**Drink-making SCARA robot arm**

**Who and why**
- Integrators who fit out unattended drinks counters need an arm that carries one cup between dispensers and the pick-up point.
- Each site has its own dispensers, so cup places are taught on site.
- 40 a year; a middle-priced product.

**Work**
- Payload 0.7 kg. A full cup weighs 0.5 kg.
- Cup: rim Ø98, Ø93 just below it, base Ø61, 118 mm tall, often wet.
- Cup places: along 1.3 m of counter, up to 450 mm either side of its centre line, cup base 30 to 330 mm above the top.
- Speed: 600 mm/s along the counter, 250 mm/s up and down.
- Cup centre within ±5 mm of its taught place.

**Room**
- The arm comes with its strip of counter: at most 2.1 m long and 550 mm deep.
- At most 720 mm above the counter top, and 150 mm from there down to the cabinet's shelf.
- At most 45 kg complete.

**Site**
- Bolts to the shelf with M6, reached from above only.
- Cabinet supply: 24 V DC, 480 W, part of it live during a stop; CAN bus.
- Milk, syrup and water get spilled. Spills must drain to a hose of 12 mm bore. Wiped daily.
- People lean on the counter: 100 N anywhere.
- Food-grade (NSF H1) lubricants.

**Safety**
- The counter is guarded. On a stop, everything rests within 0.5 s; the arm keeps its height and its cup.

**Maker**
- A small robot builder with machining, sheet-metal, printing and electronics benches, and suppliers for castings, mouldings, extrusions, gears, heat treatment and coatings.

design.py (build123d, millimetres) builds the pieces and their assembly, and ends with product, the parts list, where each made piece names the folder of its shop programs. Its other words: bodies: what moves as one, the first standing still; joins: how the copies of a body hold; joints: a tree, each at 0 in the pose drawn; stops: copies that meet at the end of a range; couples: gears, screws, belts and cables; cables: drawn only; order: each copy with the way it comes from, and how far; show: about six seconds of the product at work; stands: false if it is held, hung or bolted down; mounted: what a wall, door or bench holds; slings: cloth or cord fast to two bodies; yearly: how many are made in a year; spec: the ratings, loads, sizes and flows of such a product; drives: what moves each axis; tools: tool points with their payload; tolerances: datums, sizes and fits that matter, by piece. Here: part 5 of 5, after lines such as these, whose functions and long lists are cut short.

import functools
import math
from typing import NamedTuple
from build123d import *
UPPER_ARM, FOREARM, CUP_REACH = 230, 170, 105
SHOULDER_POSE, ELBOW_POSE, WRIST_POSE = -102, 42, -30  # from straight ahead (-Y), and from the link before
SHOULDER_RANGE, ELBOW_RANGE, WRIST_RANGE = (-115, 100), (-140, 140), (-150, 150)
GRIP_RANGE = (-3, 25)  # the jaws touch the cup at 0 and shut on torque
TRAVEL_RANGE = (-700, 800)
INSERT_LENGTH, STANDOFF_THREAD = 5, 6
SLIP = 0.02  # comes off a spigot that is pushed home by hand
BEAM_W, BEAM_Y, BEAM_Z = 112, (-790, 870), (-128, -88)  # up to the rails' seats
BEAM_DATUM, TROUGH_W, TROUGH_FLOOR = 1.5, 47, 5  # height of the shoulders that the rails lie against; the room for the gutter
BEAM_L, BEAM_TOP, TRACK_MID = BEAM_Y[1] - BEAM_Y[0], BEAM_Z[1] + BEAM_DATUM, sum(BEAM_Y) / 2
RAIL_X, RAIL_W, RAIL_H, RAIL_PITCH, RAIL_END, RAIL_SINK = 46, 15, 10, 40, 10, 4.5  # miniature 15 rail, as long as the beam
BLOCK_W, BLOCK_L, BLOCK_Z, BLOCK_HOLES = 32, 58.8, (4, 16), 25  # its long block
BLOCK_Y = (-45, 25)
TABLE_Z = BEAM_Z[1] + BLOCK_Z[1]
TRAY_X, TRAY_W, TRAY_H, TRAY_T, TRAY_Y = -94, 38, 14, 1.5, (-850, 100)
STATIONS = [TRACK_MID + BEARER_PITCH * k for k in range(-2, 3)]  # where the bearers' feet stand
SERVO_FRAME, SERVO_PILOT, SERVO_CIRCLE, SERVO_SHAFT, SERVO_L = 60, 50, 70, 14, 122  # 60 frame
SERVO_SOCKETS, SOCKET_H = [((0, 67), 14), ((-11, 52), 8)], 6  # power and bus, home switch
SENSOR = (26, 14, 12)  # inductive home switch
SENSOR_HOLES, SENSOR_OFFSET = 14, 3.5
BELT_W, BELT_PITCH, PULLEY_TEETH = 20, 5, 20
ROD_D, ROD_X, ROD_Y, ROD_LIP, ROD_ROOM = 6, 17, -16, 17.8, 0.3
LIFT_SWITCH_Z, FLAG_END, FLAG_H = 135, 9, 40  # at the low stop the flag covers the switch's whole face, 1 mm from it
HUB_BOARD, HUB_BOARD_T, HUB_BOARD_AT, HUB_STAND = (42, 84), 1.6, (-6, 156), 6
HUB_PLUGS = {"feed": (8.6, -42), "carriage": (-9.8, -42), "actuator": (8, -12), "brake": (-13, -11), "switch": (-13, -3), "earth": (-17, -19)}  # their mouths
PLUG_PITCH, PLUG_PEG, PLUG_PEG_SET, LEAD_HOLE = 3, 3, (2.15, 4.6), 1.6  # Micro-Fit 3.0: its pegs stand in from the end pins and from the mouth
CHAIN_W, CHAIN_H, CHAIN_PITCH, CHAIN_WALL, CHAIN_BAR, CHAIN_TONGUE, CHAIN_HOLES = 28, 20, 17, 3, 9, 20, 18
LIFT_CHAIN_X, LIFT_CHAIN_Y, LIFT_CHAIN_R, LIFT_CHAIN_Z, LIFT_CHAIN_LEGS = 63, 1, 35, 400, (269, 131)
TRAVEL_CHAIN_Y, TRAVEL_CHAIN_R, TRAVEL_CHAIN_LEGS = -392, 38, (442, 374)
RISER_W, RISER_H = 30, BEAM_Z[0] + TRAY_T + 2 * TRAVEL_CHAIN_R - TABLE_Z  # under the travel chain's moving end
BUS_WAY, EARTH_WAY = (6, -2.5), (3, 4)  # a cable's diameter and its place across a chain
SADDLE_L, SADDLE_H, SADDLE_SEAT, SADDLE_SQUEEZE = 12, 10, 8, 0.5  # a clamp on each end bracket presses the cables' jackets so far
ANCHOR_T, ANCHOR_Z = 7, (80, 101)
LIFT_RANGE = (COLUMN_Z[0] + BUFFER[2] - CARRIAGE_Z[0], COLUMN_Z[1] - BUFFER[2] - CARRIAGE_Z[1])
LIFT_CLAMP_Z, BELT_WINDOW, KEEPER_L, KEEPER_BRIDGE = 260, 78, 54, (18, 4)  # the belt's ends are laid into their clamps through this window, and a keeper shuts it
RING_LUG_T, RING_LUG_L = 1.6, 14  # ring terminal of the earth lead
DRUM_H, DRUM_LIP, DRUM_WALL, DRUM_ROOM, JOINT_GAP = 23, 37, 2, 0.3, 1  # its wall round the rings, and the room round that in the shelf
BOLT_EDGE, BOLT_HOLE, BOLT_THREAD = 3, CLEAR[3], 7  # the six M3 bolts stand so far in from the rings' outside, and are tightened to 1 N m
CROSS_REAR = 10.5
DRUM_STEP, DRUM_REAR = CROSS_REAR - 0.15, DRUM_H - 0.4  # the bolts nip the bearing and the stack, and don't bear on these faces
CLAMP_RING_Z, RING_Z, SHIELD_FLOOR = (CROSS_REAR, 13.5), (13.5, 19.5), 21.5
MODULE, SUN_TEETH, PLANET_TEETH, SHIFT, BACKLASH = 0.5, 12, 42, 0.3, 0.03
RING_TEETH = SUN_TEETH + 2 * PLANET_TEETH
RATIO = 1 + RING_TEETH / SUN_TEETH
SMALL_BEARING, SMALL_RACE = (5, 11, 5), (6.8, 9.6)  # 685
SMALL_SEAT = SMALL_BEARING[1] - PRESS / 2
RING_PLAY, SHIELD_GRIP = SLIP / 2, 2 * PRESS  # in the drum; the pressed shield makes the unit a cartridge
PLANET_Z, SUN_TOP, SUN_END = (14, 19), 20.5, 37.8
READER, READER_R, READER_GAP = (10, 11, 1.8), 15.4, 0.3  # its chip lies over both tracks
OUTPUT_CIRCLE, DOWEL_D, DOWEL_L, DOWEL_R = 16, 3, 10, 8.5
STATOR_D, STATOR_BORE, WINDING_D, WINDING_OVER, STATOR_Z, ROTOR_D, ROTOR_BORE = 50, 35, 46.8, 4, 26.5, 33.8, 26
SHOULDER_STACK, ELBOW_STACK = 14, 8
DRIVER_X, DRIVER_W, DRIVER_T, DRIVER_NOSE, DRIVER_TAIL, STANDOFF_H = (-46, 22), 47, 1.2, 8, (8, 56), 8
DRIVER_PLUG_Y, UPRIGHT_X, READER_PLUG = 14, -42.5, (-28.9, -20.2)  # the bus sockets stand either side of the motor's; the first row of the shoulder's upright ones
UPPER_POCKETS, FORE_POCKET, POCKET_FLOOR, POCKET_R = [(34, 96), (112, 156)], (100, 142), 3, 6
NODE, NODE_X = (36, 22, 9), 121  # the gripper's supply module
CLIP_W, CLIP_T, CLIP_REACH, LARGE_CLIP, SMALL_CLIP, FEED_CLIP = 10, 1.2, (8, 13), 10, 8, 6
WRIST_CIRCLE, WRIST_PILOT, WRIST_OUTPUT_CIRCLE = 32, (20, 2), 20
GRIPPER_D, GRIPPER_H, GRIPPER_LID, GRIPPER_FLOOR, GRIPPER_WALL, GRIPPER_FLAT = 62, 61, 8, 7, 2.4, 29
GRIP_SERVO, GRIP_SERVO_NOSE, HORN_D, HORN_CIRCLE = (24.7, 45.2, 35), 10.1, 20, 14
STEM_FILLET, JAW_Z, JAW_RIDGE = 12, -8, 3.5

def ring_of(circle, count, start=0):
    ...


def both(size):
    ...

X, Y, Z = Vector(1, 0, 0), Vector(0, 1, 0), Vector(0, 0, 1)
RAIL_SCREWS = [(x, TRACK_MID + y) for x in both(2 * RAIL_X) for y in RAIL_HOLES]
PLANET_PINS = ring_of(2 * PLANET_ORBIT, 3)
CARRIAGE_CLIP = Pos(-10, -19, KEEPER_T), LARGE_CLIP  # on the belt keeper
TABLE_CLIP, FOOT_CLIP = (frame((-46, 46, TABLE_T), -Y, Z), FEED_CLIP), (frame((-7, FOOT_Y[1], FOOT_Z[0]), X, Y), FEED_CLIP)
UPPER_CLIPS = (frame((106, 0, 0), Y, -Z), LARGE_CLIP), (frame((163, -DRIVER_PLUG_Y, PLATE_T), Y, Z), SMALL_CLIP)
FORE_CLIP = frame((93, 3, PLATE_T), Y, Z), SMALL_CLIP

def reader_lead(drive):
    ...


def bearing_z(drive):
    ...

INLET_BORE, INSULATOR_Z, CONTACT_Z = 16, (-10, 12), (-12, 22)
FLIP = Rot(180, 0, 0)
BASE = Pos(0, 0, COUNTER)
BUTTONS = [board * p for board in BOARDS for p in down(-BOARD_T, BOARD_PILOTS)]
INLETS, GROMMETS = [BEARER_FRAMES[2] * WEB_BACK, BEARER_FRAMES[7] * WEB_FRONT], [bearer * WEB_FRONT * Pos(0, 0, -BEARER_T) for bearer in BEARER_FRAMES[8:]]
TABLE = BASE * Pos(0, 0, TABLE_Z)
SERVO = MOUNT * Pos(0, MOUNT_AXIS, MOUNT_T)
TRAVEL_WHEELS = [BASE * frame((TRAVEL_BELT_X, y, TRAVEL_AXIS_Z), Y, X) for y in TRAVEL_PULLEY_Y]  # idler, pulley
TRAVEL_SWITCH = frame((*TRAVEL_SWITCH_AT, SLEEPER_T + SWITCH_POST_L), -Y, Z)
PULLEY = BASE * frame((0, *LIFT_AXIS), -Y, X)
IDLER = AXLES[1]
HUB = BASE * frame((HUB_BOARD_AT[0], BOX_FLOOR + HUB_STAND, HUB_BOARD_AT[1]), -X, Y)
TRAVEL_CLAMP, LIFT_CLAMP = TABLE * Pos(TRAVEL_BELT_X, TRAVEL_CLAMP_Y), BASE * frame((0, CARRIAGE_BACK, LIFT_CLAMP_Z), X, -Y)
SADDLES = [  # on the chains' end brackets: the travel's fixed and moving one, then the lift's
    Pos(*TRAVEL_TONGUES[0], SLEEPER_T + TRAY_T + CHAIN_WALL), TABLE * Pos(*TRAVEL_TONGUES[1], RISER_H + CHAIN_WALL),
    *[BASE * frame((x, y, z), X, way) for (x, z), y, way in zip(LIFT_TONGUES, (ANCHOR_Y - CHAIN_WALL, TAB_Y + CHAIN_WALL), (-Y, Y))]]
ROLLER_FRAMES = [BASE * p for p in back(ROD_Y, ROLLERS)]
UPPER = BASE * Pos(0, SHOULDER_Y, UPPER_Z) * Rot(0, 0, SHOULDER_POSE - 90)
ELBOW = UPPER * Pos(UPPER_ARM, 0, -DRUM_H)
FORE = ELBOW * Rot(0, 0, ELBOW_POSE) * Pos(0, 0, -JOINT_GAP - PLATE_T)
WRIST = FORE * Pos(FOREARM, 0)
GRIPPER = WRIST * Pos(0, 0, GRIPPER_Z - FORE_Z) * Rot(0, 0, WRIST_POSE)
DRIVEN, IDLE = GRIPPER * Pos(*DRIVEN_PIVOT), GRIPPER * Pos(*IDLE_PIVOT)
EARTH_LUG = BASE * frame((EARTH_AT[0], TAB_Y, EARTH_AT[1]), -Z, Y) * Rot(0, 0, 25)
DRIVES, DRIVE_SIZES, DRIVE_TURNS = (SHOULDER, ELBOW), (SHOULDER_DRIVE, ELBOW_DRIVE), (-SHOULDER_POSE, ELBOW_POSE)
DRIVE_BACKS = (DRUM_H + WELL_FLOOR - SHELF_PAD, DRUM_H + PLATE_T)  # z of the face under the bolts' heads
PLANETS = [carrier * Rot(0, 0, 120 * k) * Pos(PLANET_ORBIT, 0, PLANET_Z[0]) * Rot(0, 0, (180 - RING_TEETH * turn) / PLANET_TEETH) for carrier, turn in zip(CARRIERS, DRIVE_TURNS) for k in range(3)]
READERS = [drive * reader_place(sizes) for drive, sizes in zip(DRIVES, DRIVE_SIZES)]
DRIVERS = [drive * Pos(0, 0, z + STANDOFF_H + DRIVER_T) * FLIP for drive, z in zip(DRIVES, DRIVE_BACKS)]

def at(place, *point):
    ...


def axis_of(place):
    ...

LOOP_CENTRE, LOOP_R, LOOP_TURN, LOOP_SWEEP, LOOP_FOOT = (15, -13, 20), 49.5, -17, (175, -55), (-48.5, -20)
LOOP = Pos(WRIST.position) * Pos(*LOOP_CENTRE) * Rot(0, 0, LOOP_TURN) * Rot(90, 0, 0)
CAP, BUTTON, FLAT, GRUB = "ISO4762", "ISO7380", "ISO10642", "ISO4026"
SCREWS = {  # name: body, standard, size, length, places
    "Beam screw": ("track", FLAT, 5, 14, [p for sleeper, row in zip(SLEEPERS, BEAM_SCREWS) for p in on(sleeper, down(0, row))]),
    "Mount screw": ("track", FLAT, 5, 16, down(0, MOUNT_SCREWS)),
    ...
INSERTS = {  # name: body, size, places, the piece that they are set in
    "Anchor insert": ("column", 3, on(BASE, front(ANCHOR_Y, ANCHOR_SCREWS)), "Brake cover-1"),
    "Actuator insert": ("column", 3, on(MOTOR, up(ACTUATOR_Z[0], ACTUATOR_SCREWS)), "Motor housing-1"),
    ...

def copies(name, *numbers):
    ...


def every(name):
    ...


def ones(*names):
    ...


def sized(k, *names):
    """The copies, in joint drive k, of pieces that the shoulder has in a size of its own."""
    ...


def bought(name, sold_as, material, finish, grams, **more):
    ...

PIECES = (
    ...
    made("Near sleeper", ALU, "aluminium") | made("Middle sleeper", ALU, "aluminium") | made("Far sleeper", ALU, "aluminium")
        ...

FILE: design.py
    | bought("Jaw pad", "self-adhesive ribbed silicone rubber strip 20 x 2, 72 long", "silicone rubber", "clear", 3)
    | {"Output dowel": {"bought": f"ISO2338 {DOWEL_D}x{DOWEL_L}"}, "Roller nut": {"bought": "ISO4032 M5"}, "Earth nut": {"bought": "ISO4032 M4"}, "Board lock nut": {"bought": "CLINCH M5"}}
    | {name: {"bought": f"{standard} {'' if standard == 'TAPPING' else 'M'}{size}x{length}"} | ({"finish": "stainless steel"} if standard == BUTTON or name == "Board lock screw" else {})
       for name, (_, standard, size, length, _) in SCREWS.items()}
    | {name: {"bought": f"INSERT M{entry[1]}x{INSERT_LENGTH}"} for name, entry in INSERTS.items()}
)

SLEEPER_COPIES = ones("Near sleeper", "Middle sleeper", "Far sleeper") + copies("Narrow sleeper", 1, 2)
WHEELS, STUDS = copies("Track roller", 1, 2) + copies("Setting roller", 1, 2), copies("Roller stud", 1, 2) + copies("Eccentric stud", 1, 2)
JOINT_NAMES = ("shoulder", "elbow")
SIZED_PIECES = ("Output bearing outer", "Output bearing inner", "Clamp ring", "Ring gear", "End shield", "Planet carrier", "Collar")
DRIVE_CASES, DRIVE_OUTPUTS = ("carriage", "upper arm"), ("upper arm", "forearm")
DRIVE_PLATES, DRIVE_LINKS, DRIVE_BOARDS = ones("Shelf", "Upper arm"), ones("Upper arm", "Forearm"), ones("Shoulder driver board", "Driver board")
BODIES = {
    "track": [],
    "travel pulley": ones("Travel servo shaft", "Travel pulley"),
    "travel idler": ["Idler pulley-1"],
    "column": ones("Travel plate", "Chain arm", "Chain riser", "Foot", "Column", "Drive block", "Lift belt", "Brake", "Brake cover", "Motor housing", "Lift actuator",
                   "Box base", "Box cover", "Hub board", "Lift chain")
    + copies("Rail block", 1, 2, 3, 4) + copies("Bumper", 1, 2, 3, 4) + copies("Cable clamp", 2, 3) + ["Idler block-2", "Idler axle-2", "Idler bearing-2", "Home switch-2"]
    + [c for name in ("Belt clamp", "Guide rod", "Shaft bearing outer", "Slot nut", "Feed clip") for c in copies(name, 1, 2)],
    "lift pulley": ones("Pulley shaft", "Lift pulley", "Pulley key", "Brake key", "Brake rotor", "Lift actuator output", "Stub shaft", "Coupling") + copies("Shaft spacer", 1, 2) + copies("Shaft bearing inner", 1, 2),
    "lift idler": ["Idler pulley-2"],
    "carriage": ones("Carriage plate", "Belt keeper", "Left roller cover", "Right roller cover", "Chain bracket", "Shelf", "Shoulder housing", "Large cable clip", "Earth lug", "Earth nut")
    + copies("Belt clamp", 3, 4) + STUDS + copies("Roller nut", 1, 2) + ["Cover strip-1", "Home flag-1", "Cable clamp-4"],
    **{f"roller {k}": [wheel] for k, wheel in enumerate(WHEELS, 1)},
    "upper arm": ones("Upper arm", "Upper cover", "Upper belly", "Small cable clip", "Loom tie") + ["Large cable clip-2"],
    # The four ties sit on the gripper's wires and sway with them
    "forearm": ones("Forearm", "Fore cover", "Fore belly", "Gripper node", "Wrist actuator", "Wrist lamp") + copies("Cable tie", 1, 2, 3, 4) + ["Small cable clip-2"],
    "gripper": ones("Wrist actuator output", "Gripper lid", "Gripper housing", "Grip servo", "Pivot post", "Pivot washer", "Cup") + ["Cable tie-5"],
    "driven finger": ones("Grip servo horn", "Driven finger", "Jaw pad"),
    "idle finger": ["Idle finger-1", "Pivot bush-1", "Jaw pad-2"],
}
# Keys, output dowels and the bearings' inner rings have their few microns of grip from their own tolerances, and are drawn at nominal size
JOINS = [
    ["Gutter-1", "Idler plate-1", "rests"], ["Gutter-1", "End plate-1", "rests"], ["Gutter spout-1", "Gutter outlet-1", "weld"],
    *[[copy, "Gutter-1", "weld"] for copy in ["Gutter outlet-1", *copies("Gutter end", 1, 2, 3)]],
    ["Grommet-1", "Bearer-9", "snap"], ["Grommet-2", "Bearer-10", "snap"], ["Board lock nut-1", "Bearer-5", "press"], ["Board lock nut-2", "Bearer-6", "press"],
    ["Jaw pad-1", "Driven finger-1", "glue"], ["Jaw pad-2", "Idle finger-1", "glue"], ["Pivot bush-1", "Idle finger-1", "press"],
    *[[f"Inlet {inner}-{k}", f"Inlet {outer}-{k}", "glue"] for k in (1, 2) for inner, outer in (("insert", "socket"), ("pins", "insert"))],  # fixed by the socket's maker
    ["Pulley key-1", "Pulley shaft-1", "press"], ["Brake key-1", "Pulley shaft-1", "press"],
    *[[f"Guide rod-{k}", "Column-1", "crimp"] for k in (1, 2)],
    *[[f"Board rim-{k}", f"Counter board-{k}", "glue"] for k in (1, 2)], *[[f"End rim-{k}", f"Counter board-{(k + 1) // 2}", "glue"] for k in range(1, 5)],
    *[[f"Bumper-{k}", "Drive block-1" if k < 3 else "Idler block-2", "press"] for k in range(1, 5)],
    *[[f"Shaft bearing {ring}-{k}", seat_of, "press"] for k in (1, 2) for ring, seat_of in (("outer", "Drive block-1"), ("inner", "Pulley shaft-1"))],
    *[[copy, entry[3], "press"] for name, entry in INSERTS.items() for copy in every(name)],  # knurled, and melted in with an iron
]


def hinge(name, carrier, place, limits=None, pose=0, body=None):
    joint = {"name": name, "type": "hinge", "on": carrier, "moves": body or name, "at": list(place.position), "axis": list(axis_of(place))}
    return joint | ({"range": [angle - pose for angle in limits]} if limits else {})


def belt_drive(wheel, slide, pulley, clamp, belt):
    """The pulley draws the slide by the belt's ends: one turn is its teeth times the pitch."""
    return {"follows": wheel, "drive": slide, "ratio": -360 / (PULLEY_TEETH * BELT_PITCH), "between": [pulley, clamp], "belt": belt}


# With shoulder and elbow both folded the fingers could reach the column: the controller leaves those poses out.
# The ranges of the turning axes are limits in their drivers; shoulder and elbow meet their stop pins just past them
JOINTS = [
    {"name": "travel", "type": "slide", "on": "track", "moves": "column", "at": list(TABLE.position), "axis": [0, 1, 0], "range": list(TRAVEL_RANGE)},
    {"name": "lift", "type": "slide", "on": "column", "moves": "carriage", "at": list(at(BASE, 0, ROD_Y, LIFT_CLAMP_Z)), "axis": [0, 0, 1], "range": list(LIFT_RANGE)},
    hinge("shoulder", "carriage", UPPER, SHOULDER_RANGE, SHOULDER_POSE, "upper arm"),
    hinge("elbow", "upper arm", ELBOW, ELBOW_RANGE, ELBOW_POSE, "forearm"),
    hinge("wrist", "forearm", WRIST, WRIST_RANGE, WRIST_POSE, "gripper"),
    hinge("grip", "gripper", DRIVEN * FLIP, GRIP_RANGE, 0, "driven finger"),
    hinge("idle finger", "gripper", IDLE),
    hinge("travel pulley", "track", TRAVEL_WHEELS[1]), hinge("travel idler", "track", TRAVEL_WHEELS[0]),
    hinge("lift pulley", "column", PULLEY), hinge("lift idler", "column", IDLER),
    *[hinge(f"roller {k}", "carriage", place) for k, place in enumerate(ROLLER_FRAMES, 1)],
]
COUPLES = [
    {"follows": "idle finger", "drive": "grip", "ratio": 1, "between": ones("Idle finger", "Driven finger")},
    belt_drive("travel pulley", "travel", "Travel pulley-1", "Belt clamp-1", "Travel belt-1"),
    belt_drive("lift pulley", "lift", "Lift pulley-1", "Belt clamp-3", "Lift belt-1"),
    {"follows": "travel idler", "drive": "travel pulley", "between": ["Idler pulley-1", "Travel pulley-1"], "belt": "Travel belt-1"},
    {"follows": "lift idler", "drive": "lift pulley", "between": ["Idler pulley-2", "Lift pulley-1"], "belt": "Lift belt-1"},
    *[{"follows": f"roller {k}", "drive": "lift", "between": [wheel, f"Guide rod-{(k + 1) // 2}"], "friction": True} for k, wheel in enumerate(WHEELS, 1)],
]

for k, name in enumerate(JOINT_NAMES):
    n, title, sense = k + 1, name.title(), axis_of(DRIVES[k]).Z
    planets, bearings = range(3 * k + 1, 3 * k + 4), (2 * k + 1, 2 * k + 2)
    outer, inner, clamp_ring, ring_gear, shield, carrier, collar = sized(k, *SIZED_PIECES)
    BODIES[DRIVE_CASES[k]] += ([outer, clamp_ring, ring_gear, shield, DRIVE_BOARDS[k]] + [f"{piece}-{n}" for piece in ("Rotor spacer", "Output encoder", "Stack dowel")]
                               + ones(f"{title} drum", f"{title} stop pin", f"{title} stator") + copies("Rotor bearing outer", *bearings) + copies("Standoff", *range(4 * k + 1, 4 * k + 5)))
    BODIES[DRIVE_OUTPUTS[k]] += [inner, carrier, collar, f"Output dowel-{n}", f"Output encoder magnet-{n}"] + copies("Planet bearing inner", *planets)
    BODIES[f"{name} rotor"] = ([f"{piece}-{n}" for piece in ("Sun shaft", "Inner spacer", "Encoder magnet")] + copies("Shim", *bearings) + ones(f"{title} rotor hub", f"{title} rotor")
                               + copies("Rotor bearing inner", *bearings))
    JOINTS.append(hinge(f"{name} rotor", DRIVE_CASES[k], DRIVES[k]))
    COUPLES.append({"follows": f"{name} rotor", "drive": name, "ratio": sense * RATIO, "between": [f"Sun shaft-{n}", f"Planet gear-{planets[0]}"], "planet": True})
    # The glue in these drives is retaining compound
    JOINS += [[f"{title} stator-1", DRIVE_PLATES[k], "glue"], [f"{title} rotor-1", f"{title} rotor hub-1", "glue"], [f"Encoder magnet-{n}", f"{title} rotor hub-1", "glue"],
              [f"Output dowel-{n}", carrier, "press"], [f"{title} stop pin-1", f"{title} drum-1", "press"], [inner, carrier, "press"],
              [f"{title} rotor hub-1", f"Sun shaft-{n}", "press"], [collar, carrier, "press"], [shield, f"{title} drum-1", "press"], [f"Stack dowel-{n}", f"{title} drum-1", "press"],
              [f"Output encoder magnet-{n}", DRIVE_LINKS[k], "glue"], [f"Output encoder-{n}", f"{title} drum-1", "glue"]]
    JOINS += [[f"Rotor bearing {ring}-{b}", seat_of, "press"] for b in bearings for ring, seat_of in (("outer", shield), ("inner", f"Sun shaft-{n}"))]
    for p in planets:
        BODIES[f"planet {p}"] = [f"Planet gear-{p}", f"Planet bearing outer-{p}"]
        JOINTS.append(hinge(f"planet {p}", DRIVE_OUTPUTS[k], PLANETS[p - 1]))
        COUPLES.append({"follows": f"planet {p}", "drive": name, "ratio": -sense * RING_TEETH / PLANET_TEETH, "between": [f"Planet gear-{p}", ring_gear], "planet": True})
        JOINS += [[f"Planet bearing outer-{p}", f"Planet gear-{p}", "press"], [f"Planet bearing inner-{p}", carrier, "glue"]]
for name, entry in (SCREWS | INSERTS).items():
    BODIES[entry[0]] += every(name)


# ---- Order of assembly
def put(names, way=None, travel=40):
    names = [names] if isinstance(names, str) else names
    return [{"put": names} | ({"from": [round(v, 6) for v in way], "travel": travel} if way else {})]


def led(name, *moves):
    """A piece that comes by several straight moves, given from its place outward."""
    return [{"put": [name], "path": [list(move) for move in moves]}]


def group(name, *steps):
    return [{"group": name, "steps": [step for some in steps for step in some]}]


DEEP_SEATS = {"Block screw": 8, "Actuator insert": 50, "Fore belly screw": 8, "Upper belly screw": 14, "Gripper screw": 50, "Neck screw": 105, "Core screw": 45}


def fasten(*names, only=slice(None)):
    """One step for the screws or inserts of each name that go in the same way."""
    steps = []
    for name in names:
        places, length = (SCREWS[name][4], SCREWS[name][3]) if name in SCREWS else (INSERTS[name][2], INSERT_LENGTH)
        ways = {}
        for copy, place in list(zip(every(name), places))[only]:
            ways.setdefault(tuple(round(v, 6) + 0 for v in axis_of(place)), []).append(copy)
        steps += [step for way, some in ways.items() for step in put(some, way, length + DEEP_SEATS.get(name, 2))]
    return steps


def pair(name, k):
    return [f"{name} outer-{k}", f"{name} inner-{k}"]


def gear_unit(k):
    """Drum, output bearing, gearing and rotor of one joint drive, built on the bench. Bearing and collar are pressed on the bare carrier, with its flange
    on the anvil, and the collar then passes through the drum's lip. The hub is pressed on with the sun's end on the anvil.
    The teeth get 2 g of food-grade grease (NSF H1, NLGI 1) before the end shield shuts them in."""
    n, name, rear = k + 1, JOINT_NAMES[k], axis_of(DRIVES[k])
    title, planets = name.title(), range(3 * k + 1, 3 * k + 4)
    outer, inner, clamp_ring, ring_gear, shield, carrier, collar = sized(k, *SIZED_PIECES)
    return group(
        f"{name} gear unit", put(f"{title} drum-1"), put(f"{title} stop pin-1", -rear, 12), put(f"Stack dowel-{n}", -rear if k else rear, 30),
        group(f"{name} carrier", put(carrier), put([outer, inner], -rear, 25), put(collar, -rear, 15), put(f"Output dowel-{n}", -rear, 10)),
        put(f"@{name} carrier", rear, 50), put(clamp_ring, rear), put(ring_gear, rear),
        *[group(f"planet {p}", put(f"Planet gear-{p}"), put(pair("Planet bearing", p), rear, 10)) + put(f"@planet {p}", rear, 15) for p in planets],
        group(f"{name} rotor", put(shield),
              group(f"{name} sun", put(f"Sun shaft-{n}"), put(f"Shim-{2 * k + 1}", rear, 20), put(pair("Rotor bearing", 2 * k + 1), rear, 20),
                    put(f"Inner spacer-{n}", rear, 15), put(f"Rotor spacer-{n}", rear, 15), put(pair("Rotor bearing", 2 * k + 2), rear, 15)), put(f"@{name} sun", rear, 25),
              put(f"Shim-{2 * k + 2}", rear, 10), put(f"{title} rotor hub-1", rear, 20), put(f"{title} rotor-1", rear, 25), put(f"Encoder magnet-{n}", rear, 5)), put(f"@{name} rotor", rear, 15),
        put(f"Output encoder-{n}", -rear, 10))


def fit_drive(k):
    name, rear = JOINT_NAMES[k], axis_of(DRIVES[k])
    return (gear_unit(k) + put(f"@{name} gear unit", -rear, 30) + fasten(f"{name.title()} bolt") + put(f"{name.title()} stator-1", rear, 30)
            + put(copies("Standoff", *range(4 * k + 1, 4 * k + 5)), rear, 10) + put(DRIVE_BOARDS[k], rear, 10) + fasten(f"{name.title()} board screw"))


def idler_unit(n, title, mouth, *more):
    return group(f"{title.lower()} idler", put(f"Idler block-{n}"), put([f"Idler pulley-{n}", f"Idler bearing-{n}"], mouth), put(f"Idler axle-{n}", X, 45), fasten(f"{title} tension screw, thread lock"), *more)


def with_inserts(piece, name):
    return group(piece.lower(), put(f"{piece}-1"), fasten(name))


def fitted_bearer(k, *steps):
    return group(f"bearer {k}", put(f"Bearer-{k}"), *steps) + put(f"@bearer {k}", Z, 90)


def lay_board(n, side):
    """The board is set down 25 mm short of its place, and slid until its buttons lie in the bearers' slots."""
    own = slice(len(STATIONS) * (n - 1), len(STATIONS) * n)
    buttons = copies("Board button", *range(1, len(BUTTONS) + 1))[own]
    return group(f"board {n}", put(f"Counter board-{n}"), put(f"Board rim-{n}", Z, 10), put(copies("End rim", 2 * n - 1, 2 * n), Z, 10), put(buttons, -Z, 8), fasten("Board screw", only=own)) + led(f"@board {n}", -25 * side * Y, 10 * Z, 250 * side * X)


def screw_rails():
    """The blocks are slid aside for the screws that they cover."""
    covered = [copy for copy, (_, y) in zip(every("Rail screw"), RAIL_SCREWS) if min(abs(y - middle) for middle in BLOCK_Y) < BLOCK_L / 2 + 3]
    rest = [copy for copy in every("Rail screw") if copy not in covered]
    return put(rest, Z, 14) + [put(covered, Z, 14)[0] | {"aside": {copy: [0, 3 * BLOCK_L, 0] for copy in copies("Rail block", 1, 2, 3, 4)}}]


def laid(copy):
    return [{"put": [copy], "in_place": "threaded"}]


def tied(*ties):
    return [{"put": [tie], "in_place": "tied"} for tie in ties]


# Cables are laid with each limb, before its cover; the contacts of an output encoder's lead go into their plug once it is threaded
# Each rail is pushed against its shoulder as it is screwed down. The lift belt's ends are laid into their clamps from the front, and then the keeper goes in
ORDER = [step for some in (
    put("Beam-1"), put(SLEEPER_COPIES, -Z), fasten("Beam screw"),
    *[group(f"rail {k}", put([f"Rail-{k}", *copies("Rail block", 2 * k - 1, 2 * k)])) + put(f"@rail {k}", Z) for k in (1, 2)], screw_rails(),
    put("Chain tray-1", Z), fasten("Tray screw"),
    group("near end", put("Idler plate-1"), put(copies("End buffer", 1, 2), Y, 14)), put("@near end", -Y, 80),
    group("far end", put("End plate-1"), put(copies("End buffer", 3, 4), -Y, 14)), put("@far end", Y, 80), fasten("End screw"),
    group("gutter", put("Gutter-1"), put("Gutter end-1", Y, 10), put(copies("Gutter end", 2, 3), -Z, 10), put("Gutter outlet-1", -Y, 10), put("Gutter spout-1", -Y, 10)), put("@gutter", Z, 70),
    put(copies("Switch standoff", 1, 2), Z, 10), put("Home switch-1", Z), fasten("Travel switch screw"),
    group("travel drive", put("Servo mount-1"), put(ones("Travel servo", "Travel servo shaft"), X, 45), fasten("Servo screw"), put("Travel pulley-1", -X, 30), fasten("Pulley screw, thread lock")), put("@travel drive", Z),
    fasten("Mount screw"), idler_unit(1, "Travel", Y), put("@travel idler", -Y), fasten("Idler screw"),
    group("mast", put("Column-1"), put("Guide rod-1", -X, 10), put("Guide rod-2", X, 10), put(copies("Slot nut", 1, 2), Z, 480), put("Drive block-1", -Z), fasten("Core screw"),
          put(copies("Bumper", 1, 2), Z, 8), put("Lift pulley-1", -Z, 45),
          group("pulley shaft", put("Pulley shaft-1"), put("Pulley key-1", -Y, 5)), put("@pulley shaft", -X, 70),
          put("Shaft spacer-1", -X), put("Shaft spacer-2", X), put(pair("Shaft bearing", 1), -X), put(pair("Shaft bearing", 2), X),
          put("Foot-1", X, 70), fasten("Column bolt", "Flange screw", "Cheek screw"), put("Travel plate-1", -Z), fasten("Foot screw"),
          put("Chain arm-1", -Z), fasten("Arm screw")),
    put("@mast", Z), fasten("Block screw"), laid("Travel belt-1"), *[led(clamp, -10 * Z, 50 * X) for clamp in copies("Belt clamp", 1, 2)], fasten("Travel clamp screw"),
    put("Chain riser-1", Z), put("Travel chain-1", Z, 110), put(copies("Cable clamp", 1, 2), Z, 15), fasten("Chain root screw", "Chain end screw"), put("Feed clip-1", Z, 15), put("Feed clip-2", Y, 15), fasten("Feed clip screw"),
    *[fitted_bearer(k, put(f"Board lock nut-{n}", -Z, 8)) for n, k in ((1, 5), (2, 6))],
    *[fitted_bearer(k, put([f"Inlet {part}-{n}" for part in ("socket", "insert", "pins")], -Y, 45), put(f"Inlet nut-{n}", Y, 45)) for n, k in ((1, 3), (2, 8))],
    put(copies("Bearer", 1, 2, 4, 7, 9, 10), Z, 90), put(copies("Grommet", 1, 2), -Y, 8), fasten("Bearer screw"),
    group("carriage", put("Carriage plate-1"), *[put(list(unit), Y, 12) for unit in zip(WHEELS, STUDS)], put(copies("Roller nut", 1, 2), -Y, 10),
          put(copies("Belt clamp", 3, 4), Y), fasten("Lift clamp screw"), group("shelf", put("Shelf-1"), fit_drive(0)), put("@shelf", -Y), fasten("Shelf screw", "Lug screw")),
    put("@carriage", Z, 400),
    idler_unit(2, "Lift", -Z, put(copies("Bumper", 3, 4), -Z, 8)), put("@lift idler", Z), fasten("Top screw"),
    laid("Lift belt-1"), led("Belt keeper-1", -12.5 * Y, -40 * Z, -100 * Y), fasten("Keeper screw"), put("Brake key-1", -Y, 5), put(ones("Brake", "Brake rotor"), X), fasten("Brake screw"),
    with_inserts("Brake cover", "Anchor insert"), put("@brake cover", X), fasten("Brake cover screw"), put("Home switch-2", X), fasten("Lift switch screw"),
    with_inserts("Motor housing", "Actuator insert"), put("@motor housing", -X), fasten("Neck screw"), put("Coupling-1", -X, 110),
    group("lift actuator", put(ones("Lift actuator", "Lift actuator output")), put("Stub shaft-1", X, 10), fasten("Stub screw, thread lock")), put("@lift actuator", -X, 95), fasten("Actuator screw", "Coupling screw, thread lock"),
    with_inserts("Box base", "Board insert"), put("@box base", Y), fasten("Box screw"), put("Hub board-1", Y), fasten("Hub board screw"),
    with_inserts("Box cover", "Box insert"), put("@box cover", Y), fasten("Box cover screw"),
    put("Large cable clip-1", -Y, 15), fasten("Carriage clip screw"), with_inserts("Shoulder housing", "Housing insert"), put("@shoulder housing", -Y, 110), fasten("Housing screw"),
    put("Left roller cover-1", -X), put("Right roller cover-1", X), put(ones("Cover strip", "Home flag"), Y, 12), fasten("Strip screw"), put("Chain bracket-1", X), fasten("Side screw", "Earth screw"),
    put("Earth lug-1", Y, 10), put("Earth nut-1", Y, 10),
    put("Lift chain-1", X), put("Cable clamp-3", -Y, 10), put("Cable clamp-4", Y, 10), fasten("Anchor screw", "Tab screw"),
    group("upper arm", put("Upper arm-1"), put("Output encoder magnet-1", -Z, 10), fit_drive(1), put("Large cable clip-2", -Z, 15), put("Small cable clip-1", Z, 15), fasten("Upper clip screw"),
          put("Upper belly-1", -Z), fasten("Upper belly screw")), put("@upper arm", Z), fasten("Shoulder output screw, thread lock"),
    group("forearm", put("Forearm-1"), put("Output encoder magnet-2", Z, 10), put(ones("Wrist actuator", "Wrist lamp", "Wrist actuator output"), -Z), fasten("Wrist screw"),
          put("Gripper node-1", Z), fasten("Node screw"), put("Small cable clip-2", Z, 15), fasten("Fore clip screw"), put("Fore cover-1", Z), fasten("Fore cover screw")), put("@forearm", -Z), fasten("Elbow output screw, thread lock"),
    put("Upper cover-1", Z), fasten("Upper cover screw"), put("Fore belly-1", -Z, 50), fasten("Fore belly screw"),
    with_inserts("Gripper lid", "Lid insert"), put("@gripper lid", -Z), fasten("Lid screw, thread lock"), tied("Cable tie-5"),
    group("gripper", put("Gripper housing-1"), put("Pivot post-1", -Z, 10), put(ones("Grip servo", "Grip servo horn"), Z, 60), fasten("Grip servo screw")), put("@gripper", -Z), fasten("Gripper screw"),
    put("Driven finger-1", -Z), fasten("Horn screw, thread lock"),
    group("idle finger", put("Idle finger-1"), put("Pivot bush-1", -Z, 10)), put("@idle finger", -Z), put("Pivot washer-1", -Z, 10), fasten("Pivot screw, thread lock"),
    put("Jaw pad-1", Z, 35), put("Jaw pad-2", Z, 35),
    tied("Loom tie-1", *copies("Cable tie", 1, 2, 3, 4)),
    lay_board(1, -1), lay_board(2, 1), fasten("Board lock screw"), put("Cup-1", Z, 120),
) for step in some]


# ---- Electrics
# The cabinet holds the 24 V, 20 A supply, the safety relay and the controller, which is the CAN master (500 kbit/s). It gives two rails:
#   Drive rail, 24 V, with a 10 A fuse for each inlet. The two-channel stop button and the switch of the guard round the counter stop in category 1:
#     every axis ramps down (0.25 s at most), the lift's brake closes, and the relay's delayed contacts cut this rail after 0.5 s.
#   Control rail, 24 V, 3 A fuse, buffered and never cut by a stop: logic, gate supplies and encoders of shoulder and elbow, and the gripper, which keeps its cup.
#     Without the drive rail those two boards short their motors' phases, and the travel servo its own, so that no axis coasts.
#   Each inlet is an M23 power socket. Its four 28 A pins carry the drive rail (10 A), the control rail (3 A), their 0 V (13 A) and earth, which is
#     bonded to its shell and the screen; two of its four 8 A pins carry the CAN pair.
#   Right inlet: travel servo (driver, encoder and one of the bus's two terminators built in, limited to 10 A); the travel home switch goes to its input.
#   Left inlet: through the travel chain to the hub board in the blue box (fuse, surge diodes, storage).
#   Hub board: lift actuator (driver and encoder built in), lift home switch, and the brake, which opens only while the actuator's enable
#     line is high and the drive rail is there; a suppressor across its coil lets it close at once. Both rails, CAN and an earth lead go on through the lift chain.
#   Shoulder driver board, then the elbow's, which has the other terminator: three phases each, 4.4 and 3.4 A rated, 13 A peak. A chip over
#     the rotor's magnet commutates; the absolute encoder between drum and link gives the joint's angle, so neither axis has to move to find its zero.
#   From the elbow's board: wrist actuator (driver and encoder built in) on the drive rail, and the gripper node on the control rail.
#   Gripper node: 12 V, 3 A and the servo's bus, by three wires over the wrist.
# The cables in the chains are of the chain grade, for a radius of five diameters, and are clamped on both end brackets.
PLUG_RISE = 4  # of a cable over its board


def cable(d, finish, *legs):
    """legs: (body, frame, points); the cable runs smoothly through them."""
    stops = [(body, at(place, *p)) for body, place, points in legs for p in points]
    ways = [(b[1] - a[1]).normalized() for a, b in zip(stops, stops[1:])]
    steps = [(b[1] - a[1]).length for a, b in zip(stops, stops[1:])]
    heading = [ways[0], *[(u * t + v * s).normalized() for u, v, s, t in zip(ways, ways[1:], steps, steps[1:])], ways[-1]]
    return {"d": d, "finish": finish, "through": [[body, list(p), list(way)] for (body, p), way in zip(stops, heading)]}


def from_hub(plug, *points):
    x, y = HUB_PLUGS[plug]
    return [("column", HUB, [(x, y, HUB_BOARD_T + PLUG_RISE)]), ("column", BASE, points)]

def through_saddle(body, k, way, sense):
    d, x = way
    return body, SADDLES[k], [(x, sense * y, (d - SADDLE_SQUEEZE) / 2) for y in (-CHAIN_TONGUE / 2, *both(SADDLE_L), CHAIN_TONGUE / 2)]


def over_lift_chain(way):
    """From under the anchor, through both clamps."""
    x, ends = LIFT_CHAIN_X + way[1], [LIFT_CHAIN_Z - leg + 25 for leg in LIFT_CHAIN_LEGS]
    bend = [(x, LIFT_CHAIN_Y + y, LIFT_CHAIN_Z + z) for y, z in ring_of(2 * LIFT_CHAIN_R, 8)[:5]]
    rear, fore = bend[0][1], bend[-1][1]
    return [("column", BASE, [(x, rear + 1.5, ANCHOR_Z[1] - 4)]), through_saddle("column", 2, way, 1), ("column", BASE, [(x, rear, ends[0]), (x, rear, ends[0] + 10)]),
            ("carriage", BASE, [(x, rear, LIFT_CHAIN_Z - 20), *bend, (x, fore, LIFT_CHAIN_Z - 20), (x, fore, ends[1] + 10), (x, fore, ends[1])]), through_saddle("carriage", 3, way, 1)]


def servo_socket(k):
    return "track", SERVO, [(-SERVO_FRAME / 2 - SOCKET_H, *SERVO_SOCKETS[k][0])]


def driver_plug(k, side, dy=0):
    """Side 0 is the motor's socket."""
    x, z = (DRIVER_X[0] + 3, DRIVER_T + PLUG_RISE - 1) if k else (UPRIGHT_X + PLUG_PITCH / 2, -PLUG_RISE)
    return DRIVE_CASES[k], DRIVERS[k], [(x, side * DRIVER_PLUG_Y + dy, z)]


def motor_lead(k, n):
    """From the winding, round the board's edge to its plug; n counts from the middle lead."""
    face, u = DRIVE_BACKS[k], 1.6 * n
    start = [(-8 + 2 * n, -19.5 - 0.8 * n, STATOR_Z + (SHOULDER_STACK, ELBOW_STACK)[k] + WINDING_OVER), (-11 + 2 * n, -24, face + 5.5)]
    if k:
        way = [(-20, -28, face + 4 + u), (-42, -29.5, face + 4 + u), (-52 - u, -25, face + 3), (-56 - u, -14, face), (-57 - u, -5 + u, face + 1), (-52, PLUG_PITCH * n, face + 4.5)]
    else:
        way = [(-13 + 2 * n, -29, face + 10), (-18 + 2 * n, -24, face + 20), (-28 + u, -10 + u, face + 33), (-38, -2 + 1.5 * u, face + 34), (-41, PLUG_PITCH * n, face + 27)]
    return cable(1.4, "#b03020 plastic", (DRIVE_CASES[k], DRIVES[k], start + way), driver_plug(k, 0, -PLUG_PITCH * n))


def encoder_lead(k):
    (x, y), face = reader_lead(DRIVE_SIZES[k])[0], DRIVE_BACKS[k]
    hole = math.hypot(x, y) - READER_R - READER[0] / 2
    way = [(x, y, CROSS_REAR), (x, y, RING_Z[1]), (x, y, face - 6), (x, y, face - 2), (x - 1.5, y + 1.5, face + 1.2), (-32.5, 21.5, face + 1.5), (-35, 26, face + 3), (-32, 29.5, face + 5), (READER_PLUG[0], 26, face + 6.5)]
    return cable(1.2, "#303034 plastic", (DRIVE_CASES[k], READERS[k], [(READER[0] / 2 - 0.5, 0, 0.7), (hole - 1.7, 0, 0.9), (hole + 0.2, 0, 2.2), (hole + 0.9, 0, 4.6), (hole + 0.7, 0, 7)]), (DRIVE_CASES[k], DRIVES[k], way),
                 (DRIVE_CASES[k], DRIVERS[k], [(*READER_PLUG, DRIVER_T + 1.5)]))


def through_clip(body, on_body, clip, aside, way):
    place, d = clip
    return body, on_body * place, [(aside, way * y, d / 2 + CLIP_T) for y in both(CLIP_W)]


def gripper_wire(k, finish):
    twist = [(angle, math.radians(120 * k + 1.5 * angle)) for angle in range(*LOOP_SWEEP, -15)]
    loop = [((LOOP_R + math.cos(t)) * math.cos(math.radians(a)), (LOOP_R + math.cos(t)) * math.sin(math.radians(a)), math.sin(t)) for a, t in twist]
    u = 1.7 * (k - 1)
    return cable(1.6, finish,
                 ("forearm", FORE, [(NODE_X - 10, -8 + u, 11), (98, -9 + u, 13), (84, -10 + u, 12), (77, -10 + u, 4), (86, -10 + u, -4), (110, -9 + u, -4), (132, -12 + u, -4), (142, -24, -3.5 + u), (156, -31, -5 + u), (176, -31, -12 + u), (191, -22, -10 + u)]),
                 ("forearm", LOOP, [(*LOOP_FOOT, 0.8 * u), *loop]), ("gripper", GRIPPER, [(-33, 8 + u, 70), (-26, u, 60), (-24, 0.8 * u, 52), (-24, 0.8 * u, 49), (-18, u, 44), (-8, u, GRIPPER_FLOOR + GRIP_SERVO[2])]))


FEED_X, CHAIN_LOW, CHAIN_HIGH = TRAY_X + BUS_WAY[1], BEAM_Z[0] + TRAY_T + CHAIN_H / 2, TABLE_Z + RISER_H + CHAIN_H / 2
CHAIN_BEND = [(FEED_X, TRAVEL_CHAIN_Y - y, (CHAIN_LOW + CHAIN_HIGH) / 2 + z) for y, z in ring_of(2 * TRAVEL_CHAIN_R, 8, -90)[:5]]
DARK, GREY = "black rubber", "#8c8e98 plastic"
INLET_CRIMP = (0, 0, CONTACT_Z[0])
CABLES = [
    cable(BUS_WAY[0], DARK, ("track", INLETS[0], [INLET_CRIMP]), ("track", BASE, [(-175, 85, -89), (-166, 124, -98), (-132, 146, -109), (-101, 120, -118), (FEED_X, 85, -120.5)]),
          through_saddle("track", 0, BUS_WAY, -1), ("track", BASE, [(FEED_X, 25, CHAIN_LOW), (FEED_X, 15, CHAIN_LOW)]),
          ("column", BASE, [(FEED_X, TRAVEL_CHAIN_Y + 20, CHAIN_LOW), *CHAIN_BEND, (FEED_X, TRAVEL_CHAIN_Y + 20, CHAIN_HIGH), (FEED_X, -53, CHAIN_HIGH), (FEED_X, -43, CHAIN_HIGH)]),
          through_saddle("column", 1, BUS_WAY, 1), ("column", BASE, [(-96, 16, -46), (-87, 37, -51), (-67, 46, -55.5)]),
          through_clip("column", TABLE, TABLE_CLIP, 0, 1), ("column", BASE, [(-24, 46, -55), (-7, 46, -47), (0, 46, -29), (0, 46, -10), (0, 46, 12)]), through_clip("column", BASE, FOOT_CLIP, 0, -1),
          ("column", BASE, [(-11, 39, 82), (-14.6, 35, 104)]), from_hub("feed")[0]),
    cable(7, DARK, ("track", INLETS[1], [INLET_CRIMP]), ("track", BASE, [(175, 60, -90), (175, 230, -118), (175, 390, -88), (175, 445, -88), (175, 615, -118), (175, 785, -88), (175, 830, -89)]), servo_socket(0)),
    cable(3, DARK, ("track", TRAVEL_SWITCH, [(-SENSOR[0] / 2, -SENSOR_OFFSET, 5)]),
          ("track", BASE, [(-70, 860, -88), (-64, 880, -110), (-40, 886, -122), (45, 886, -123), (64, 876, -123), (74, 856, -123), (96, 848, -122), (128, 842, -110), (152, 846, -101)]), servo_socket(1)),
    cable(5, DARK, *from_hub("actuator", (-22, 41, 125), (-24, 41, 104), (-36, 43, 84), (-70, 53, 76), (-116, 58, 76), (-133, 48, 76), (-135, 33, 76))),
    cable(3, DARK, *from_hub("brake", (6, 42, 128), (6, 43, 104), (9, 50, 86), (20, 60, 72), (34, 57, 68), (39, 45, 68), (39, 34, 68), (39, 24, 68))),
    cable(3, DARK, *from_hub("switch", (10, 42, 140), (11, 42, 106), (12, 47, 92), (21, 56, 96), (24, 50, 110), (25, 25, 111), (26, 9, 112), (26, 2, LIFT_SWITCH_Z - SENSOR[0] / 2))),
    cable(BUS_WAY[0], DARK, *from_hub("carriage", (3.8, 35, 104), (5, 46, 76), (16, 62, 53), (39, 63, 43), (57, 48, 54), (60.5, 38, 77)), *over_lift_chain(BUS_WAY),
          ("carriage", BASE, [(61.5, -41, 235), (60, -52, 224), (51, -64, 222), (38, -68, 226), (21, -64, 236), (14, -55, 256), (14, -54, 270)]), driver_plug(0, 1)),
    cable(EARTH_WAY[0], DARK, *from_hub("earth", (11, 40, 124), (12, 38, 104), (12, 44, 78), (19, 54, 52), (40, 55, 36), (62, 44, 43), (67.5, 38, 62), (67, 37.5, 80)), *over_lift_chain(EARTH_WAY),
          ("carriage", BASE, [(68, -40, 244.5), (71.5, -40.5, 241), (76.5, -41, 239.5), (82, -41.5, 241.5)]), ("carriage", EARTH_LUG, [(RING_LUG_L, 0, 2.1)])),
    cable(6, GREY, driver_plug(0, -1, 2), ("carriage", BASE, [(-12, -53, 270)]), through_clip("carriage", LIFT_CLAMP, CARRIAGE_CLIP, 2, -1),
          ("carriage", BASE, [(-7, -48, 223), (-5, -61, 217), (-3, -73, 223), (-3, -85, 240), (-3, -97, 257), (-3, -112, 265), (-8, -127, 255), (-22, -132, 233)]),
          ("upper arm", BASE, [(-44, -124, 227), (-66, -108, 246), (-79, -92, 282)]),
          ("upper arm", UPPER, [(84, 2, -32), (89, 2, -14)]), through_clip("upper arm", UPPER, UPPER_CLIPS[0], 2, 1),
          ("upper arm", UPPER, [(126, 4, -3), (140, 8, 7), (156, 14, 15), (170, 16, 16)]), driver_plug(1, -1, -2)),
    cable(4, GREY, driver_plug(0, -1, -3.5), ("carriage", BASE, [(-17, -53, 270)]), through_clip("carriage", LIFT_CLAMP, CARRIAGE_CLIP, -3, -1),
          ("carriage", BASE, [(-13, -47, 226), (-12, -58, 222), (-10, -69, 229), (-4, -80, 245), (3, -94, 257), (3, -111, 259), (2, -126, 246), (-12, -135, 229)]),
          ("upper arm", BASE, [(-30, -134, 229), (-52, -118, 252), (-72, -92, 286)]),
          ("upper arm", UPPER, [(80, -3, -32), (86, -3, -14)]), through_clip("upper arm", UPPER, UPPER_CLIPS[0], -3, 1),
          ("upper arm", UPPER, [(126, -1, -3), (140, 3, 7), (156, 9, 15), (170, 11, 16)]), driver_plug(1, -1, 3)),
    *[cable(4, "#45454c plastic", driver_plug(1, 1, u), through_clip("upper arm", UPPER, UPPER_CLIPS[1], -u, 1),
            ("upper arm", UPPER, [(146, -9 - u, 12), (141, -7 - u, 1), (150, -4 - u, -8), (168, -u, -5), (179, -u, -8), (182, -u, -22), (184, 3 - u, -56), (195, 8 - u, -78)]),
            ("forearm", FORE, [(-8, 21 + u, -48), (10, 12 + u, -40), (18, 3 + u, -22), (24, u, -9), (38, u, -4), (56, u, -3), (70, u + 2, 7)]), through_clip("forearm", FORE, FORE_CLIP, u, -1), ("forearm", FORE, end))
      for u, end in ((-2, [(NODE_X - 8, 1, POCKET_FLOOR + NODE[2])]), (2, [(120, 6, 17), (150, 5, 18), (165, 2, 14), (FOREARM, 0, WRIST_PILOT[1])]))],
    *[gripper_wire(k, finish) for k, finish in enumerate(("#d8552a plastic", "#e88a48 plastic", "#202022 plastic"))],
    *[motor_lead(k, n) for k in (0, 1) for n in (-1, 0, 1)],
    *[encoder_lead(k) for k in (0, 1)],
]


def fits(seat_face, *rounds, position=0.02, more=()):
    """A point on the face that the piece seats on, then (diameter, z, band) of each round fit; the first is the register."""
    points = [[0, d / 2, z] for d, z, _ in rounds]
    return {"general": "ISO 2768-mK", "datums": [seat_face, points[0]], "features": [*[{"at": p, "size": band, "position": position} for p, (*_, band) in zip(points, rounds)], *more]}


PIN_FITS = [{"at": [x, y + (SMALL_BEARING[0] - SLIP) / 2, sum(PLANET_Z) / 2], "size": "js7", "position": 0.02} for x, y in PLANET_PINS]


def drive_fits(k):
    """The gears' centres may stray 0.08 before a mesh binds."""
    drive, title = DRIVE_SIZES[k], JOINT_NAMES[k].title()
    (bore, outside, _), z, bolts = drive.bearing, bearing_z(drive), drive.rings / 2 - BOLT_EDGE
    ring_gear, shield, carrier = (copy.removesuffix("-1") for copy in sized(k, "Ring gear", "End shield", "Planet carrier"))
    return {
        f"{title} drum": fits([0, (drive.lands[1] + outside) / 4, z[0]], (outside, sum(z) / 2, "H6"), (drive.rings, sum(RING_Z) / 2, "H6"), more=[{"at": [0, bolts, DRUM_STEP], "place": 0.03}]),
        ring_gear: fits([0, bolts, RING_Z[0]], (drive.rings - RING_PLAY, sum(RING_Z) / 2, "h6")),
        carrier: fits([0, (bore + drive.lands[0]) / 4, z[1]], (bore, sum(z) / 2, "js6"), more=PIN_FITS),
        shield: fits([0, bolts, DRUM_H], (drive.rings + SHIELD_GRIP, DRUM_H - 1, "js6"), (STATOR_D - SLIP, DRUM_H + 1, "h7"), (SMALL_SEAT, STATOR_Z, "JS7"), position=(0.025, 0.02)[k]),
    }


RAIL_SEATS = [[x, TRACK_MID, BEAM_Z[1]] for x in both(2 * RAIL_X)]
RAIL_SHOULDERS = [[x, TRACK_MID, BEAM_Z[1] + BEAM_DATUM / 2] for x in both(2 * RAIL_X - RAIL_W)]
TOLERANCES = {
    "Beam": {"general": "ISO 2768-mK", "datums": [RAIL_SEATS[0], RAIL_SHOULDERS[0]], "features": [{"at": p, "place": 0.02} for p in (RAIL_SEATS[1], RAIL_SHOULDERS[1])]},
} | drive_fits(0) | drive_fits(1)

product = {
    "name": "Drink-making SCARA robot arm on a travel axis",
    "yearly": 40,
    "pieces": PIECES,
    "bodies": BODIES,
    "joins": JOINS,
    "joints": JOINTS,
    "couples": COUPLES,
    "stops": [
        *[{"joint": "travel", "at": end, "between": ["Travel plate-1", f"End buffer-{k}"]} for k, end in zip((1, 3), TRAVEL_RANGE)],
        *[{"joint": "lift", "at": end, "between": ["Carriage plate-1", f"Bumper-{k}"]} for k, end in zip((1, 3), LIFT_RANGE)],
    ],
    "slings": [["Travel chain-1", "track", "column"], ["Lift chain-1", "column", "carriage"]],
    "drives": [  # the limits that are set in the drivers, at or under what motor and gearing give
        {"joint": "travel", "by": ones("Travel servo", "Travel servo shaft"), "rated": 180, "peak": 400, "speed": 600, "brake": False},
        {"joint": "lift", "by": ones("Lift actuator", "Lift actuator output"), "rated": 200, "peak": 330, "speed": 250, "brake": True},
        {"joint": "shoulder", "by": ones("Shoulder stator", "Shoulder rotor"), "rated": 3.6, "peak": 10, "speed": 120, "brake": False},
        {"joint": "elbow", "by": ones("Elbow stator", "Elbow rotor"), "rated": 2.1, "peak": 5, "speed": 150, "brake": False},
        {"joint": "wrist", "by": ones("Wrist actuator", "Wrist actuator output"), "rated": 1, "peak": 2.5, "speed": 180, "brake": False},
        {"joint": "grip", "by": ones("Grip servo", "Grip servo horn"), "rated": 2, "peak": 3, "speed": 200, "brake": False},  # kept low for the printed teeth
    ],
    # The servo presses each ribbed jaw on the cup with 9.5 N, and the lips under its rim carry what friction doesn't; a full cup weighs 0.5 kg
    "tools": [{"on": "Driven finger-1", "at": list(at(GRIPPER, CUP_REACH, 0, JAW_Z)), "payload_kg": 0.7}],
    "cables": CABLES,
    "tolerances": TOLERANCES,
    "order": ORDER,
    "show": [
        {"move": {"shoulder": 25, "elbow": 65, "wrist": -80, "lift": 60}, "seconds": 1.2},
        {"move": {"travel": -450, "lift": 200, "shoulder": 102, "elbow": -42, "wrist": 30}, "seconds": 1.8},
        {"move": {"shoulder": 165, "elbow": -10, "wrist": 25, "lift": -90}, "seconds": 1.6},
        {"move": {"grip": GRIP_RANGE[1]}, "seconds": 0.4},
        {"move": {"grip": 0}, "seconds": 0.4},
        {"move": {"travel": 0, "lift": 0, "shoulder": 0, "elbow": 0, "wrist": 0}, "seconds": 2},
    ],
    "stands": False,
    "mounted": SLEEPER_COPIES,
    "spec": {"grams": 35600, "volts": 24, "watts": 480},
}
